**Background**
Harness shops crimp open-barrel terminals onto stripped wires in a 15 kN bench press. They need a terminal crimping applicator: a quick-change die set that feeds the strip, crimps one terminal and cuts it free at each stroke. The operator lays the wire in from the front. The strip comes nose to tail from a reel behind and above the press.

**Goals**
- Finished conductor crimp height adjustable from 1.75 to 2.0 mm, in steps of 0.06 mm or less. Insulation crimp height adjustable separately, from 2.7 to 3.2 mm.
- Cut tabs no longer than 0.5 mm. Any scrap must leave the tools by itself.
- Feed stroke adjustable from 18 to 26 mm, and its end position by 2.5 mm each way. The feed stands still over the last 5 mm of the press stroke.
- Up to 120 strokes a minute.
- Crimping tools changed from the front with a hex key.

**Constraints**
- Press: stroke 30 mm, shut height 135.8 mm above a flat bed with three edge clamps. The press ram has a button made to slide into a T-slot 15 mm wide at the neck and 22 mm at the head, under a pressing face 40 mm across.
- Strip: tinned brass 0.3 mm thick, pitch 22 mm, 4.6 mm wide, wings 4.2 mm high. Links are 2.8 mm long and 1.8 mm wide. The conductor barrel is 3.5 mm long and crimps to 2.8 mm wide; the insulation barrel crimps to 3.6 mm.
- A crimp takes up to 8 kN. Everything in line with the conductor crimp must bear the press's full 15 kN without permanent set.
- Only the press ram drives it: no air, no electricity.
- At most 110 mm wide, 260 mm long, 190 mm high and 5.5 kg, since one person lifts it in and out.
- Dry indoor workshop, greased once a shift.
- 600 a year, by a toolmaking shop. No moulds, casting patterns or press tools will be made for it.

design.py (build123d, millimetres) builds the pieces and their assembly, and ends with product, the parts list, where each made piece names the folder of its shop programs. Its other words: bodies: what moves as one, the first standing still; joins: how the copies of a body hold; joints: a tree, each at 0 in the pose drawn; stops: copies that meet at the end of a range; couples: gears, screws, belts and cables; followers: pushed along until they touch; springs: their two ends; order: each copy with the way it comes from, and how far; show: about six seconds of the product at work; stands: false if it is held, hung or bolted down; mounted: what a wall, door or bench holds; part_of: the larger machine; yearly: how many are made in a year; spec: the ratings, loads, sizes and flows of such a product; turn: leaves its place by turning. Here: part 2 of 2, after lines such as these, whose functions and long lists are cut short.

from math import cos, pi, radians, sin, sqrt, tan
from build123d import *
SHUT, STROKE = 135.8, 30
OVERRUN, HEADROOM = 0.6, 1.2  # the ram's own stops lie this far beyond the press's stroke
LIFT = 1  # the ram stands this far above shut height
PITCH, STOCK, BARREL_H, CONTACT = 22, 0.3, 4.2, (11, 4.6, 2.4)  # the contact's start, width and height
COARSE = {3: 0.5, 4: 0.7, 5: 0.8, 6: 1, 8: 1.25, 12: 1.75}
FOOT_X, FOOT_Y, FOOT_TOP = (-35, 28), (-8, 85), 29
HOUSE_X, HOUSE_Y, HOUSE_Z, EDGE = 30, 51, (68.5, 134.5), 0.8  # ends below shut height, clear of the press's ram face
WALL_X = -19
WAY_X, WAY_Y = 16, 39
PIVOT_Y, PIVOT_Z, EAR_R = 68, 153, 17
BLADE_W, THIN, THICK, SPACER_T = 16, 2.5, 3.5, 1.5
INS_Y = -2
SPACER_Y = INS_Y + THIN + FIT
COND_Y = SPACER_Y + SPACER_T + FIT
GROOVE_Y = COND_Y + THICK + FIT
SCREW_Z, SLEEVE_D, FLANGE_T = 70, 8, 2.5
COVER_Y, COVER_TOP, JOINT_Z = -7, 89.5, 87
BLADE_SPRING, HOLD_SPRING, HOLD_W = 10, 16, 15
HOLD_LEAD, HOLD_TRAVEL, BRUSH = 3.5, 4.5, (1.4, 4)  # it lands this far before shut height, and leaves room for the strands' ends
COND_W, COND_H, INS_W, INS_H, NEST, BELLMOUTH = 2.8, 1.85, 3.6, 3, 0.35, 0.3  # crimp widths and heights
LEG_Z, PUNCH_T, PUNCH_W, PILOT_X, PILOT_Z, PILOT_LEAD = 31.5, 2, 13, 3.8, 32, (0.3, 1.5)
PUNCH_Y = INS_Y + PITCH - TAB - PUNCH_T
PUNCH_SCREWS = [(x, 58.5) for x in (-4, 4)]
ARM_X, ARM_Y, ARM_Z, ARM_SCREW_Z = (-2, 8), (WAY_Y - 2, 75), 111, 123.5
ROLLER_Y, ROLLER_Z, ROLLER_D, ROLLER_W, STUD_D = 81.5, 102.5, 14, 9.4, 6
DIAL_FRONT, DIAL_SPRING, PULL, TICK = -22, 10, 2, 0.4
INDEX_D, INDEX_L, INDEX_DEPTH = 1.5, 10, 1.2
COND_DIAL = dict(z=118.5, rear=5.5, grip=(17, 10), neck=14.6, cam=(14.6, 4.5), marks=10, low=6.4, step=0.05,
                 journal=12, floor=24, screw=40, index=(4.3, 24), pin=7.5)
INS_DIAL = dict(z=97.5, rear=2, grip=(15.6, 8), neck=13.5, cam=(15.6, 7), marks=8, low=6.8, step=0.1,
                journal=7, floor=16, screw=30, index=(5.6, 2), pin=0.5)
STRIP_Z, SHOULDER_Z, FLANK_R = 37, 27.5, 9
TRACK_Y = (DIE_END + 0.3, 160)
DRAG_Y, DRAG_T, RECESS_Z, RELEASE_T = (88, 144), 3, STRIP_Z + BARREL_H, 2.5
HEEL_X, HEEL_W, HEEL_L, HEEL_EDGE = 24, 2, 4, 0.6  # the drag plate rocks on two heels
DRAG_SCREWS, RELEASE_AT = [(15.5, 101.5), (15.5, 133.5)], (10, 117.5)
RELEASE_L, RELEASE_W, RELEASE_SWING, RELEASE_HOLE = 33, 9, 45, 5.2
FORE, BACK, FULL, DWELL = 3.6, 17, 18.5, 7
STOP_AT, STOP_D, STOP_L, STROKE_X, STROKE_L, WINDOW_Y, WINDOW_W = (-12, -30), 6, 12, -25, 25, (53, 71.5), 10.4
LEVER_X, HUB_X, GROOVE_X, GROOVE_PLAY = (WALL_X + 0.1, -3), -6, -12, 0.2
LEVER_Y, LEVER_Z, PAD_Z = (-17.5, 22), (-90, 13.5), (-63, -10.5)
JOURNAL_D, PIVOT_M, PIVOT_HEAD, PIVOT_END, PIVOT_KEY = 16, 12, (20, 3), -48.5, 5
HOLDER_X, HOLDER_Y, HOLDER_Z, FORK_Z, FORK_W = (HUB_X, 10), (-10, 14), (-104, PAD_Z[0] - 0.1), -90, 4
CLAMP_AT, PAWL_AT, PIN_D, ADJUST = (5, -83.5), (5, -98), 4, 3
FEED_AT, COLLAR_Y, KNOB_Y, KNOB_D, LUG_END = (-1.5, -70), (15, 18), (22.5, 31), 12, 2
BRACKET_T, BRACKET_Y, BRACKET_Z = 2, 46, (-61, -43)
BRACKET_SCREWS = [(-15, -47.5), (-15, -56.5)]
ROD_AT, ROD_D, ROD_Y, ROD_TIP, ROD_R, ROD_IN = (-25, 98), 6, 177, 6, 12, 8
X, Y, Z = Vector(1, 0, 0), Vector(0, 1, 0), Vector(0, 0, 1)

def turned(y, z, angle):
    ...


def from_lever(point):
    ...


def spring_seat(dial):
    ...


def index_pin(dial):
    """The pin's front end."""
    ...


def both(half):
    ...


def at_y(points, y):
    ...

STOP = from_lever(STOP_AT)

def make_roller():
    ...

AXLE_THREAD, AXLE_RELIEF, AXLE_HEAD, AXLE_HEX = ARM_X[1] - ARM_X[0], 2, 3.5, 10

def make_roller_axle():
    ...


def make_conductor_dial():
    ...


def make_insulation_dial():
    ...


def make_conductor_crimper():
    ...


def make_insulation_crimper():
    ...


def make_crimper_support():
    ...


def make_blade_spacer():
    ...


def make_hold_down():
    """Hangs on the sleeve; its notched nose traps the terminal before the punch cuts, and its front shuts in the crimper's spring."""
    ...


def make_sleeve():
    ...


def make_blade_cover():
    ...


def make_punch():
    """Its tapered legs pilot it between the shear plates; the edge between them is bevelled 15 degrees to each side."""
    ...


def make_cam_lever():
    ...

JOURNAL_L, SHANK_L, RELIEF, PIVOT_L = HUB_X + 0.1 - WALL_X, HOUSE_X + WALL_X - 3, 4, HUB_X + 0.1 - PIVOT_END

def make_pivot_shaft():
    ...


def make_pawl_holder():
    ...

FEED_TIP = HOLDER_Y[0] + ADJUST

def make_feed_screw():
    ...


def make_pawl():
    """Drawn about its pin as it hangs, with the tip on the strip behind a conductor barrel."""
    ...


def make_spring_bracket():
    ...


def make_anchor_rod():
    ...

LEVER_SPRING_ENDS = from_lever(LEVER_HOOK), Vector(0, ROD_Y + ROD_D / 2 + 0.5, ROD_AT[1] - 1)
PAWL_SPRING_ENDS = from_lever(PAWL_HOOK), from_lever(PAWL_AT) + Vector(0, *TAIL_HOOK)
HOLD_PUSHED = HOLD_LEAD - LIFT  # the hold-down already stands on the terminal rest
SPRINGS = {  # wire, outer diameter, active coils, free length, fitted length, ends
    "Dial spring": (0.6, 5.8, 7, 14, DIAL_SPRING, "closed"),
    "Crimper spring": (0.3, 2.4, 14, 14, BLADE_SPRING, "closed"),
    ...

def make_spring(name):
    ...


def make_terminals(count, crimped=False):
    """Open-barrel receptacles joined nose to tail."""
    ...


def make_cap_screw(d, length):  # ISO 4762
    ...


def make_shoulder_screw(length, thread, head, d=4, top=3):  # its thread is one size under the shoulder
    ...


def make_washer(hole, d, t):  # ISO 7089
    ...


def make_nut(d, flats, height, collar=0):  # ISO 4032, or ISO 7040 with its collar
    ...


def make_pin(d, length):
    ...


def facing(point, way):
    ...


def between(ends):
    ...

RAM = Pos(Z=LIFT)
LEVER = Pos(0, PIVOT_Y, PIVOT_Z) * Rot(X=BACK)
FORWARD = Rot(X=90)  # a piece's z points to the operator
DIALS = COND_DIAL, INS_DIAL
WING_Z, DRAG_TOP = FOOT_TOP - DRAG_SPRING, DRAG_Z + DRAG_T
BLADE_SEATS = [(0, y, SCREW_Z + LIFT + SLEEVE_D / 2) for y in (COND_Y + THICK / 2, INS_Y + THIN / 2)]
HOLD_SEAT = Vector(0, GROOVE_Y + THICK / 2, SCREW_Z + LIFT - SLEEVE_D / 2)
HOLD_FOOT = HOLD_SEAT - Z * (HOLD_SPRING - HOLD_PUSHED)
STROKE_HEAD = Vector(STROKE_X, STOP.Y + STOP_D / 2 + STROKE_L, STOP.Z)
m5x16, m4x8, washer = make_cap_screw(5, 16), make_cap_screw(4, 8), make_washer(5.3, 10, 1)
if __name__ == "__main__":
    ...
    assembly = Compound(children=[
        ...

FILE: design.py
        RAM * facing((ARM_X[1], ROLLER_Y, ROLLER_Z), X) * make_roller_axle(),  # Roller axle-1
        RAM * facing((GROOVE_X + 0.3, ROLLER_Y, ROLLER_Z), X) * make_roller(),  # Roller-1
        *[RAM * facing(index_pin(d), Y) * make_pin(INDEX_D, INDEX_L) for d in DIALS],  # Index pin
        RAM * Pos(0, COND_DIAL["rear"], COND_DIAL["z"]) * FORWARD * make_conductor_dial(),  # Conductor dial-1
        RAM * Pos(0, INS_DIAL["rear"], INS_DIAL["z"]) * FORWARD * make_insulation_dial(),  # Insulation dial-1
        *[RAM * Pos(0, spring_seat(d), d["z"]) * FORWARD * make_spring("Dial spring") for d in DIALS],  # Dial spring
        RAM * Pos(0, COND_DIAL["floor"], COND_DIAL["z"]) * FORWARD * make_shoulder_screw(COND_DIAL["screw"], 7, 7),  # Long dial screw-1
        RAM * Pos(0, INS_DIAL["floor"], INS_DIAL["z"]) * FORWARD * make_shoulder_screw(INS_DIAL["screw"], 7, 7),  # Dial screw-1
        Pos(0, GROOVE_Y, HOLD_LEAD) * make_hold_down(),  # Hold-down-1
        Pos(HOLD_FOOT) * make_spring("Hold-down spring"),  # Hold-down spring-1
        RAM * Pos(Y=COND_Y) * make_crimper_support(),  # Crimper support-1
        RAM * Pos(Y=COND_Y) * make_conductor_crimper(),  # Conductor crimper-1
        RAM * Pos(Y=SPACER_Y) * make_blade_spacer(),  # Blade spacer-1
        RAM * Pos(Y=INS_Y) * make_insulation_crimper(),  # Insulation crimper-1
        *[Pos(c) * make_spring("Crimper spring") for c in BLADE_SEATS],  # Crimper spring
        RAM * make_blade_cover(),  # Blade cover-1
        RAM * Pos(0, COVER_Y, SCREW_Z) * FORWARD * make_sleeve(),  # Sleeve-1
        RAM * Pos(0, COVER_Y - FLANGE_T, SCREW_Z) * FORWARD * make_cap_screw(5, 25),  # Crimper screw-1
        RAM * Pos(Y=PUNCH_Y) * make_punch(),  # Punch-1
        *[RAM * facing(c, Y) * m4x8 for c in at_y(PUNCH_SCREWS, PUNCH_Y + PUNCH_T)],  # Punch screw
        LEVER * make_cam_lever(),  # Cam lever-1
        facing((WALL_X + JOURNAL_L, PIVOT_Y, PIVOT_Z), X) * make_pivot_shaft(),  # Pivot shaft-1
        facing((-HOUSE_X, PIVOT_Y, PIVOT_Z), -X) * make_washer(13, 24, 2.5),  # Pivot washer-1
        facing((-HOUSE_X - 2.5, PIVOT_Y, PIVOT_Z), -X) * make_nut(PIVOT_M, 18, 10.8, 3.6),  # Pivot nut-1
        LEVER * facing((LEVER_X[0], *STOP_AT), -X) * make_shoulder_screw(STOP_L, 9.5, 10, STOP_D, 4.5),  # Lever stop-1
        facing(STROKE_HEAD, Y) * make_cap_screw(5, STROKE_L),  # Stroke screw-1
        facing((STROKE_X, FOOT_Y[1], STOP.Z), Y) * make_nut(5, 8, 4.7),  # Stroke nut-1
        LEVER * make_spring_bracket(),  # Spring bracket-1
        *[LEVER * facing(c, Y) * m4x8 for c in at_y(BRACKET_SCREWS, LEVER_Y[1] + BRACKET_T)],  # Bracket screw
        LEVER * make_pawl_holder(),  # Pawl holder-1
        LEVER * facing((FEED_AT[0], 0, FEED_AT[1]), Y) * make_feed_screw(),  # Feed screw-1
        LEVER * facing((HOLDER_X[1], *CLAMP_AT), X) * washer,  # Clamp washer-1
        LEVER * facing((HOLDER_X[1] + 1, *CLAMP_AT), X) * make_cap_screw(5, 25),  # Clamp screw-1
        LEVER * facing((HOLDER_X[0], *PAWL_AT), X) * make_pin(PIN_D, 16),  # Pawl pin-1
        Pos(from_lever(PAWL_AT)) * make_pawl(),  # Pawl-1
        between(PAWL_SPRING_ENDS) * make_spring("Pawl spring"),  # Pawl spring-1
        Pos() * make_anchor_rod(),  # Anchor rod-1
        facing(at_y([ROD_AT], FOOT_Y[1])[0], Y) * make_nut(ROD_D, 10, 5.2),  # Rod nut-1
        between(LEVER_SPRING_ENDS) * make_spring("Lever spring"),  # Lever spring-1
        Pos(0, PITCH, STRIP_Z) * make_terminals(7),  # Terminal chain-1
        Pos(0, -PITCH, STRIP_Z) * make_terminals(2, crimped=True),  # Cut terminals-1
    ])


def made(name, material, finish):
    return {"folder": name.lower().replace(" ", "_").replace("-", "_"), "material": material, "finish": finish}


def copies(name, count):
    return [f"{name}-{k + 1}" for k in range(count)]


def put(way, travel, *names):
    return {"put": list(names), "from": way, "travel": travel}


def one_by_one(way, travel, *names):
    return [put(way, travel, name) for name in names]


BLACK, BRIGHT = "blackened steel", "steel"
C45, CRMO, D2, S7 = "steel C45", "alloy steel 42CrMo4", "tool steel D2", "tool steel S7"
MADE = [
    (C45, "copper", ["Body"]),
    (C45, BLACK, ["Base plate", "Roller arm", "Blade cover", "Pawl holder", "Feed screw"]),
    (C45, BRIGHT, ["Die block"]),
    (CRMO, BLACK, ["Ram", "Retaining plate", "Track plate", "Left guide", "Right guide", "Cam lever", "Pivot shaft"]),
    (CRMO, BLACK, ["Anchor rod"]),  # as sold, not nitrided
    (CRMO, BRIGHT, ["Roller axle", "Drag plate"]),
    (S7, BLACK, ["Conductor dial", "Insulation dial", "Sleeve", "Crimper support"]),
    (D2, BRIGHT, ["Conductor crimper", "Insulation crimper", "Hold-down", "Punch", "Conductor anvil",
                  "Insulation anvil", "Terminal rest", "Front shear plate", "Rear shear plate"]),
    (D2, BLACK, ["Pawl"]),
    ("bearing steel 100Cr6", BRIGHT, ["Roller"]),
    ("stainless steel 304", "stainless steel", ["Entry plate"]),
    ("stainless spring steel 301", "stainless steel", ["Release lever", "Stripper"]),
    ("mild steel S235", BLACK, ["Spring bracket"]),
    ("spring steel", BLACK, ["Blade spacer"]),
    ("spring steel", BRIGHT, SPRINGS),
]
BOUGHT = {
    "Base screw": "ISO10642 M6x16", "Die block screw": "ISO4762 M6x20", "Dowel": "ISO2338 5x14",
    "Plate screw": "ISO4762 M5x16", "Track screw": "ISO4762 M5x16", "Guide screw": "ISO4762 M5x16", "Anvil screw": "ISO4762 M5x35",
    "Arm screw": "ISO4762 M5x45", "Crimper screw": "ISO4762 M5x25", "Clamp screw": "ISO4762 M5x25",
    "Punch screw": "ISO4762 M4x8", "Bracket screw": "ISO4762 M4x8", "Rod nut": "ISO4032 M6",
    "Stroke screw": f"ISO4762 M5x{STROKE_L}", "Stroke nut": "ISO4032 M5",
}
BOUGHT_BRIGHT = {
    "Plate washer": "ISO7089 M5", "Guide washer": "ISO7089 M5", "Clamp washer": "ISO7089 M5", "Pivot washer": "ISO7089 M12",
    "Wing nut": "DIN315 M5",
}


def thread(male, d, start, end):
    return {"male": male, "d": d, "pitch": COARSE[d], "from": start, "to": end}


def screw(name, d, length):
    return {"bought": name, "material": "bolt steel 23MnB4", "finish": BLACK, "threads": [thread(True, d, (0, 0, 0), (0, 0, -length))]}


pieces = {name: made(name, material, finish) for material, finish, names in MADE for name in names}
pieces |= {name: {"bought": size, "finish": BLACK} for name, size in BOUGHT.items()}
pieces |= {name: {"bought": size, "finish": "zinc steel"} for name, size in BOUGHT_BRIGHT.items()}
pieces |= {
    **{name: screw(f"precision shoulder screw 4 x {dial['screw']} M3", 3, 7) for name, dial in zip(("Long dial screw", "Dial screw"), DIALS)},
    "Lever stop": screw(f"shoulder screw ISO 7379 {STOP_D} x {STOP_L} M5", 5, 9.5),
    "Grease nipple": {**screw("grease nipple DIN 71412 A M6", 6, 5.5), "material": "free-cutting steel 11SMnPb30", "finish": "zinc steel"},
    "Release screw": screw("precision shoulder screw 4 x 8 M3", 3, 4),
    "Drag screw": screw("socket cap screw M5 x 40, fully threaded", 5, 40),
    "Ball": {"bought": "BALL 4", "finish": BRIGHT},
    "Pivot nut": {"bought": "ISO7040 M12", "finish": "brass"},  # steel with yellow-passivated zinc
    **{name: {"bought": f"hardened dowel pin ISO 8734 {d} x {length}", "material": "bearing steel 100Cr6", "finish": BRIGHT}
       for name, d, length in (("Index pin", INDEX_D, INDEX_L), ("Pawl pin", PIN_D, 16))},
    "Terminal chain": {"bought": "open-barrel terminal chain, pitch 22", "material": "brass C260", "finish": "tin"},
    "Cut terminals": {"bought": "open-barrel terminals", "material": "brass C260", "finish": "tin", "prop": True},
}
pieces["Roller axle"]["threads"] = [thread(True, 8, (0, 0, -AXLE_RELIEF), (0, 0, -AXLE_THREAD))]
pieces["Pivot shaft"]["threads"] = [thread(True, PIVOT_M, (0, 0, -JOURNAL_L - SHANK_L - RELIEF), (0, 0, -PIVOT_L))]
pieces["Roller arm"]["threads"] = [thread(False, 8, *[(x, ROLLER_Y, ROLLER_Z) for x in ARM_X])]
pieces["Feed screw"]["threads"] = [thread(True, 4, (0, 0, FEED_TIP), (0, 0, COLLAR_Y[0] - 2))]
pieces["Pawl holder"]["threads"] = [thread(False, 4, *[(FEED_AT[0], y, FEED_AT[1]) for y in (HOLDER_Y[0], LUG_END)])]
pieces["Anchor rod"]["threads"] = [thread(True, ROD_D, *[(ROD_AT[0], FOOT_Y[1] + y, ROD_AT[1]) for y in both(ROD_IN)])]
pieces["Body"]["threads"] = [thread(False, ROD_D, *[(ROD_AT[0], FOOT_Y[1] - y, ROD_AT[1]) for y in (0, ROD_IN + 2)])]

LEVER_AXIS, ALONG_FEED = Vector(0, PIVOT_Y, PIVOT_Z), Vector(0, *turned(1, 0, BACK))
NUTS = "front nut", "rear nut"
RAM_RANGE = [-LIFT - OVERRUN, STROKE - LIFT + HEADROOM]


def joint(name, kind, on, at, axis, limits=None, **more):
    return {"name": name, "type": kind, "on": on, "moves": name, "at": at, "axis": axis, **({"range": limits} if limits else {}), **more}


def dial_joint(name, dial, k):
    """Pulled off its index pin, then turned."""
    return joint(name, "turn-slide", "ram", (0, GROOVE_Y, dial["z"] + LIFT), -Y, {"slide": [0, PULL], "turn": [-180, 180]},
                 after={f"{name}.slide": PULL}, holds_by=[f"Index pin-{k}", f"{name.capitalize()}-1"])


def spring(name, first, start, second, end):
    return {"copy": name, "from": [first, start], "to": [second, end]}


product = {
    "name": "End-feed terminal crimping applicator",
    "yearly": 600,
    "part_of": "crimping press",
    "stands": False,
    "mounted": ["Base plate-1"],
    "pieces": pieces,
    "bodies": {
        "frame": ["Body-1"],  # the guides can be shifted once their screws are slack
        "ram": ["Ram-1", "Roller arm-1", "Arm screw-1", "Roller axle-1", "Blade spacer-1", "Blade cover-1", "Sleeve-1",
                "Crimper screw-1", "Punch-1", "Hold-down spring-1", "Long dial screw-1", "Dial screw-1",
                *[c for n in ("Index pin", "Dial spring", "Crimper spring", "Punch screw") for c in copies(n, 2)]],
        "roller": ["Roller-1"],
        "conductor dial": ["Conductor dial-1"],
        "insulation dial": ["Insulation dial-1"],
        "conductor crimper": ["Conductor crimper-1", "Crimper support-1"],  # two pieces that the spring keeps end to end
        "insulation crimper": ["Insulation crimper-1"],
        "hold-down": ["Hold-down-1"],
        "lever": ["Cam lever-1", "Lever stop-1", "Spring bracket-1", *copies("Bracket screw", 2), "Pawl spring-1", "Clamp washer-1"],
        "stroke screw": ["Stroke screw-1"],
        "stroke nut": ["Stroke nut-1"],
        "clamp": ["Clamp screw-1"],
        "feed screw": ["Feed screw-1"],
        "holder": ["Pawl holder-1", "Pawl pin-1"],
        "pawl": ["Pawl-1"],
        "release": ["Release lever-1", "Ball-1"],  # the ball turns freely in its hole
        "drag": ["Drag plate-1", *copies("Drag screw", 2)],
        **{name: [c] for name, c in zip(NUTS, copies("Wing nut", 2))},
        "strip": ["Terminal chain-1"],
        "work": ["Cut terminals-1"],
    },
    "joins": [["Pawl pin-1", "Pawl holder-1", "press"], *[[c, "Base plate-1", "press"] for c in copies("Dowel", 2)],
              *[[c, "Ram-1", "glue"] for c in copies("Index pin", 2)]],  # retaining compound
    "joints": [
        joint("ram", "slide", "frame", (0, WAY_Y / 2, HOUSE_Z[1]), Z, RAM_RANGE, holds_by="load"),  # the press holds and drives it
        joint("roller", "hinge", "ram", (0, ROLLER_Y, ROLLER_Z + LIFT), X),
        dial_joint("conductor dial", COND_DIAL, 1),
        dial_joint("insulation dial", INS_DIAL, 2),
        joint("conductor crimper", "slide", "ram", BLADE_SEATS[0], Z, [-0.75, 0.25]),
        joint("insulation crimper", "slide", "ram", BLADE_SEATS[1], Z, [-1, 1]),
        joint("hold-down", "slide", "ram", HOLD_SEAT, Z, [-HOLD_PUSHED, HOLD_TRAVEL - HOLD_PUSHED]),
        joint("lever", "hinge", "frame", LEVER_AXIS, X, [FORE - BACK - 0.3, 0]),
        # Set with the ram up; one turn changes the pawl's stroke by 3 mm, and leaves its end position alone
        joint("stroke screw", "screw", "frame", STROKE_HEAD, Y, [-4 * 360, 32 * 360], pitch=COARSE[5], comes_out=True,
              after={"ram": STROKE - LIFT, "stroke nut": 4 * 360}, holds_by=["Stroke nut-1", "Body-1"]),
        joint("stroke nut", "screw", "stroke screw", STROKE_HEAD, Y, [0, 4.5 * 360], pitch=COARSE[5]),
        joint("clamp", "screw", "lever", from_lever(CLAMP_AT), X, [0, 11 * 360], pitch=COARSE[5], comes_out=True),
        joint("feed screw", "hinge", "lever", from_lever((0, FEED_AT[1])) + X * FEED_AT[0], ALONG_FEED,
              both(ADJUST / COARSE[4] * 360), after={"clamp": 90}),
        joint("holder", "slide", "lever", from_lever(CLAMP_AT), ALONG_FEED, both(ADJUST), after={"clamp": 90},
              holds_by=["Clamp screw-1", "Pawl holder-1"]),
        joint("pawl", "hinge", "holder", from_lever(PAWL_AT), X, [-14, 5]),
        joint("release", "hinge", "frame", (*RELEASE_AT, RECESS_Z), Z, both(RELEASE_SWING), holds_by=["Ball-1", "Drag plate-1"]),
        joint("drag", "hinge", "frame", (HEEL_X, RELEASE_AT[1], RECESS_Z), Y, [-2.7, 5]),
        # The wing nuts' working range; they have no stops and can be screwed right off
        *[joint(name, "screw", "drag", (*at, WING_Z), Z, [-4 * 360, 2 * 360], pitch=COARSE[5], holds_by=[f"Drag spring-{k}", f"Wing nut-{k}"])
          for k, name, at in zip((1, 2), NUTS, DRAG_SCREWS)],
        joint("strip", "slide", "frame", (0, TRACK_Y[0], STRIP_Z), -Y, [0, 9 * PITCH], comes_out=True, after={"ram": STROKE - LIFT},
              holds_by=["Drag plate-1", "Terminal chain-1"]),
        joint("work", "slide", "frame", (0, 0, STRIP_Z), -Y, [0, 10 * PITCH], loose=True, after={"ram": DWELL - LIFT}),
    ],
    "stops": [
        {"joint": "ram", "at": RAM_RANGE[0], "between": ["Roller arm-1", "Body-1"]},
        {"joint": "ram", "at": RAM_RANGE[1], "between": ["Roller-1", "Cam lever-1"]},
        {"joint": "lever", "at": 0, "between": ["Lever stop-1", "Stroke screw-1"]},
        *[{"joint": "holder", "at": end, "between": ["Pawl holder-1", "Clamp screw-1"]} for end in both(ADJUST)],
        {"joint": "release", "at": -RELEASE_SWING, "between": ["Release lever-1", "Drag screw-1"]},
        {"joint": "release", "at": RELEASE_SWING, "between": ["Release lever-1", "Drag screw-2"]},
    ],
    "couples": [{"follows": "holder", "drive": "feed screw", "ratio": -COARSE[4] / 360, "between": ["Pawl holder-1", "Feed screw-1"]}],
    "followers": [
        {"joint": "lever", "between": ["Cam lever-1", "Roller-1"], "toward": 1},
        {"joint": "pawl", "between": ["Pawl-1", "Terminal chain-1", "Track plate-1"], "toward": 1},
        {"joint": "hold-down", "between": ["Hold-down-1", "Terminal rest-1"], "toward": -1},
        {"joint": "conductor crimper", "between": ["Crimper support-1", "Conductor dial-1"], "toward": 1},
        {"joint": "insulation crimper", "between": ["Insulation crimper-1", "Insulation dial-1"], "toward": 1},
        {"joint": "drag", "between": ["Drag plate-1", "Terminal chain-1", "Ball-1", "Release lever-1"], "toward": -1},
    ],
    "springs": [
        spring("Lever spring-1", "lever", LEVER_SPRING_ENDS[0], "frame", LEVER_SPRING_ENDS[1]),
        spring("Pawl spring-1", "lever", PAWL_SPRING_ENDS[0], "pawl", PAWL_SPRING_ENDS[1]),
        spring("Hold-down spring-1", "ram", HOLD_SEAT, "hold-down", HOLD_FOOT),
        *[spring(c, "ram", seat, f"{tool} crimper", Vector(seat) + Z * BLADE_SPRING)
          for c, seat, tool in zip(copies("Crimper spring", 2), BLADE_SEATS, ("conductor", "insulation"))],
        *[spring(c, f"{tool} dial", (0, spring_seat(d), d["z"] + LIFT), "ram", (0, spring_seat(d) - DIAL_SPRING, d["z"] + LIFT))
          for c, d, tool in zip(copies("Dial spring", 2), DIALS, ("conductor", "insulation"))],
        *[spring(c, "frame", (*at, FOOT_TOP), nut, (*at, WING_Z)) for c, nut, at in zip(copies("Drag spring", 2), NUTS, DRAG_SCREWS)],
    ],
    "order": [
        {"put": ["Body-1"]},
        {"group": "track", "steps": [
            {"put": ["Track plate-1"]},
            put(Z, 20, "Left guide-1", "Right guide-1"), put(Z, 20, "Entry plate-1", *copies("Guide washer", 2)),
            put(Z, 25, *copies("Guide screw", 4)),
            *one_by_one(Z, 20, "Release lever-1", "Ball-1", "Drag plate-1", "Release screw-1"), put(Z, 50, *copies("Drag screw", 2)),
            put(-Z, 30, *copies("Drag spring", 2)), put(-Z, 20, *copies("Wing nut", 2))]},
        put(Y, 80, "@track"), put(-Z, 35, *copies("Track screw", 4)),
        {"group": "base", "steps": [{"put": ["Base plate-1"]}, put(Z, 20, *copies("Dowel", 2))]},
        put(-Z, 40, "@base"), put(-Z, 20, *copies("Base screw", 4)), put(-X, 25, "Grease nipple-1"),
        put(-Y, 55, "Die block-1"), put(Y, 60, "Die block screw-1"),
        *one_by_one(-Y, 45, "Rear shear plate-1", "Front shear plate-1", "Terminal rest-1", "Conductor anvil-1", "Stripper-1",
                    "Insulation anvil-1"),
        put(-Y, 50, *copies("Anvil screw", 2)),
        put(Y, 160, "Terminal chain-1"), put(-Y, 45, "Cut terminals-1"),
        {"group": "blades", "steps": [  # each spring is tucked in against the sleeve
            {"put": ["Sleeve-1"]},
            *one_by_one(Y, 25, "Blade cover-1", "Insulation crimper-1", "Crimper spring-2", "Blade spacer-1", "Conductor crimper-1",
                        "Crimper spring-1", "Hold-down-1", "Hold-down spring-1")]},
        {"group": "ram", "steps": [
            {"put": ["Ram-1"]}, put(-Y, 40, *copies("Index pin", 2)),
            *one_by_one(-Y, 30, "Crimper support-1", "@blades", "Crimper screw-1"),
            put(-Y, 35, "Conductor dial-1", "Insulation dial-1"), put(-Y, 25, *copies("Dial spring", 2)),
            put(-Y, 60, "Long dial screw-1", "Dial screw-1"),
            put(Y, 30, "Punch-1"), put(Y, 30, *copies("Punch screw", 2)), put(Y, 20, "Roller arm-1"), put(Y, 60, "Arm screw-1")]},
        put(Z, 145, "@ram"), put(-Y, 30, *copies("Retaining plate", 2)), put(-Y, 25, *copies("Plate washer", 4)),
        put(-Y, 35, *copies("Plate screw", 4)),
        {"group": "lever", "steps": [
            {"put": ["Cam lever-1"]}, put(ALONG_FEED, 20, "Spring bracket-1"), put(ALONG_FEED, 30, *copies("Bracket screw", 2)),
            put(X, 15, "Roller-1")]},
        put(Y, 70, "@lever"), put(X, 80, "Pivot shaft-1", "Roller axle-1"), *one_by_one(-X, 25, "Pivot washer-1", "Pivot nut-1"),
        {"group": "stroke", "steps": [{"put": ["Stroke screw-1"]}, put(-Y, 25, "Stroke nut-1")]},
        put(-X, 30, "Lever stop-1"), put(Y, 25, "@stroke"),
        {"group": "holder", "steps": [{"put": ["Pawl holder-1"]}, put(ALONG_FEED, 25, "Feed screw-1")]},
        *one_by_one(X, 50, "@holder", "Clamp washer-1", "Clamp screw-1"),
        {**put(ALONG_FEED, 70, "Pawl-1"), "turn": {"at": from_lever(PAWL_AT), "axis": X, "angle": -18}},
        put(X, 40, "Pawl pin-1"),
        {"group": "rod", "steps": [{"put": ["Anchor rod-1"]}, put(-Y, 20, "Rod nut-1")]},
        put(Y, 20, "@rod"), *one_by_one(X, 40, "Pawl spring-1", "Lever spring-1"),
    ],
    "show": [
        {"move": {"ram": -LIFT}, "seconds": 0.6},
        {"move": {"ram": DWELL - LIFT + 3}, "seconds": 0.6},
        {"move": {"work": 2 * PITCH}, "seconds": 0.6},
        {"move": {"ram": STROKE - LIFT, "strip": PITCH}, "seconds": 1.4},
        {"move": {"conductor dial.slide": PULL}, "seconds": 0.2},
        {"move": {"conductor dial.turn": 72}, "seconds": 0.6},
        {"move": {"conductor dial.slide": 0}, "seconds": 0.2},
        {"move": {"ram": HOLD_PUSHED}, "seconds": 1.6},
    ],
    "spec": {
        "grams": 5000,
        "mates": [["Ram-1", "press ram, face 40 across, with a button: neck 15, head 22"], ["Base plate-1", "press bed with three clamps"]],
        "work": [{"drive": "ram", "by": "motor", "out": "lever", "travel": BACK - FORE, "newtons": 1800, "rated": 15000}],  # 15 N at the pawl
        "loads": [{"on": "Conductor anvil-1", "newtons": 8000, "way": -Z, "at": (0, COND_Y + THICK / 2, STRIP_Z)},
                  {"on": "Conductor crimper-1", "newtons": 8000, "way": Z, "at": (0, COND_Y + THICK / 2, STRIP_Z + COND_H + LIFT)}],
    },
}
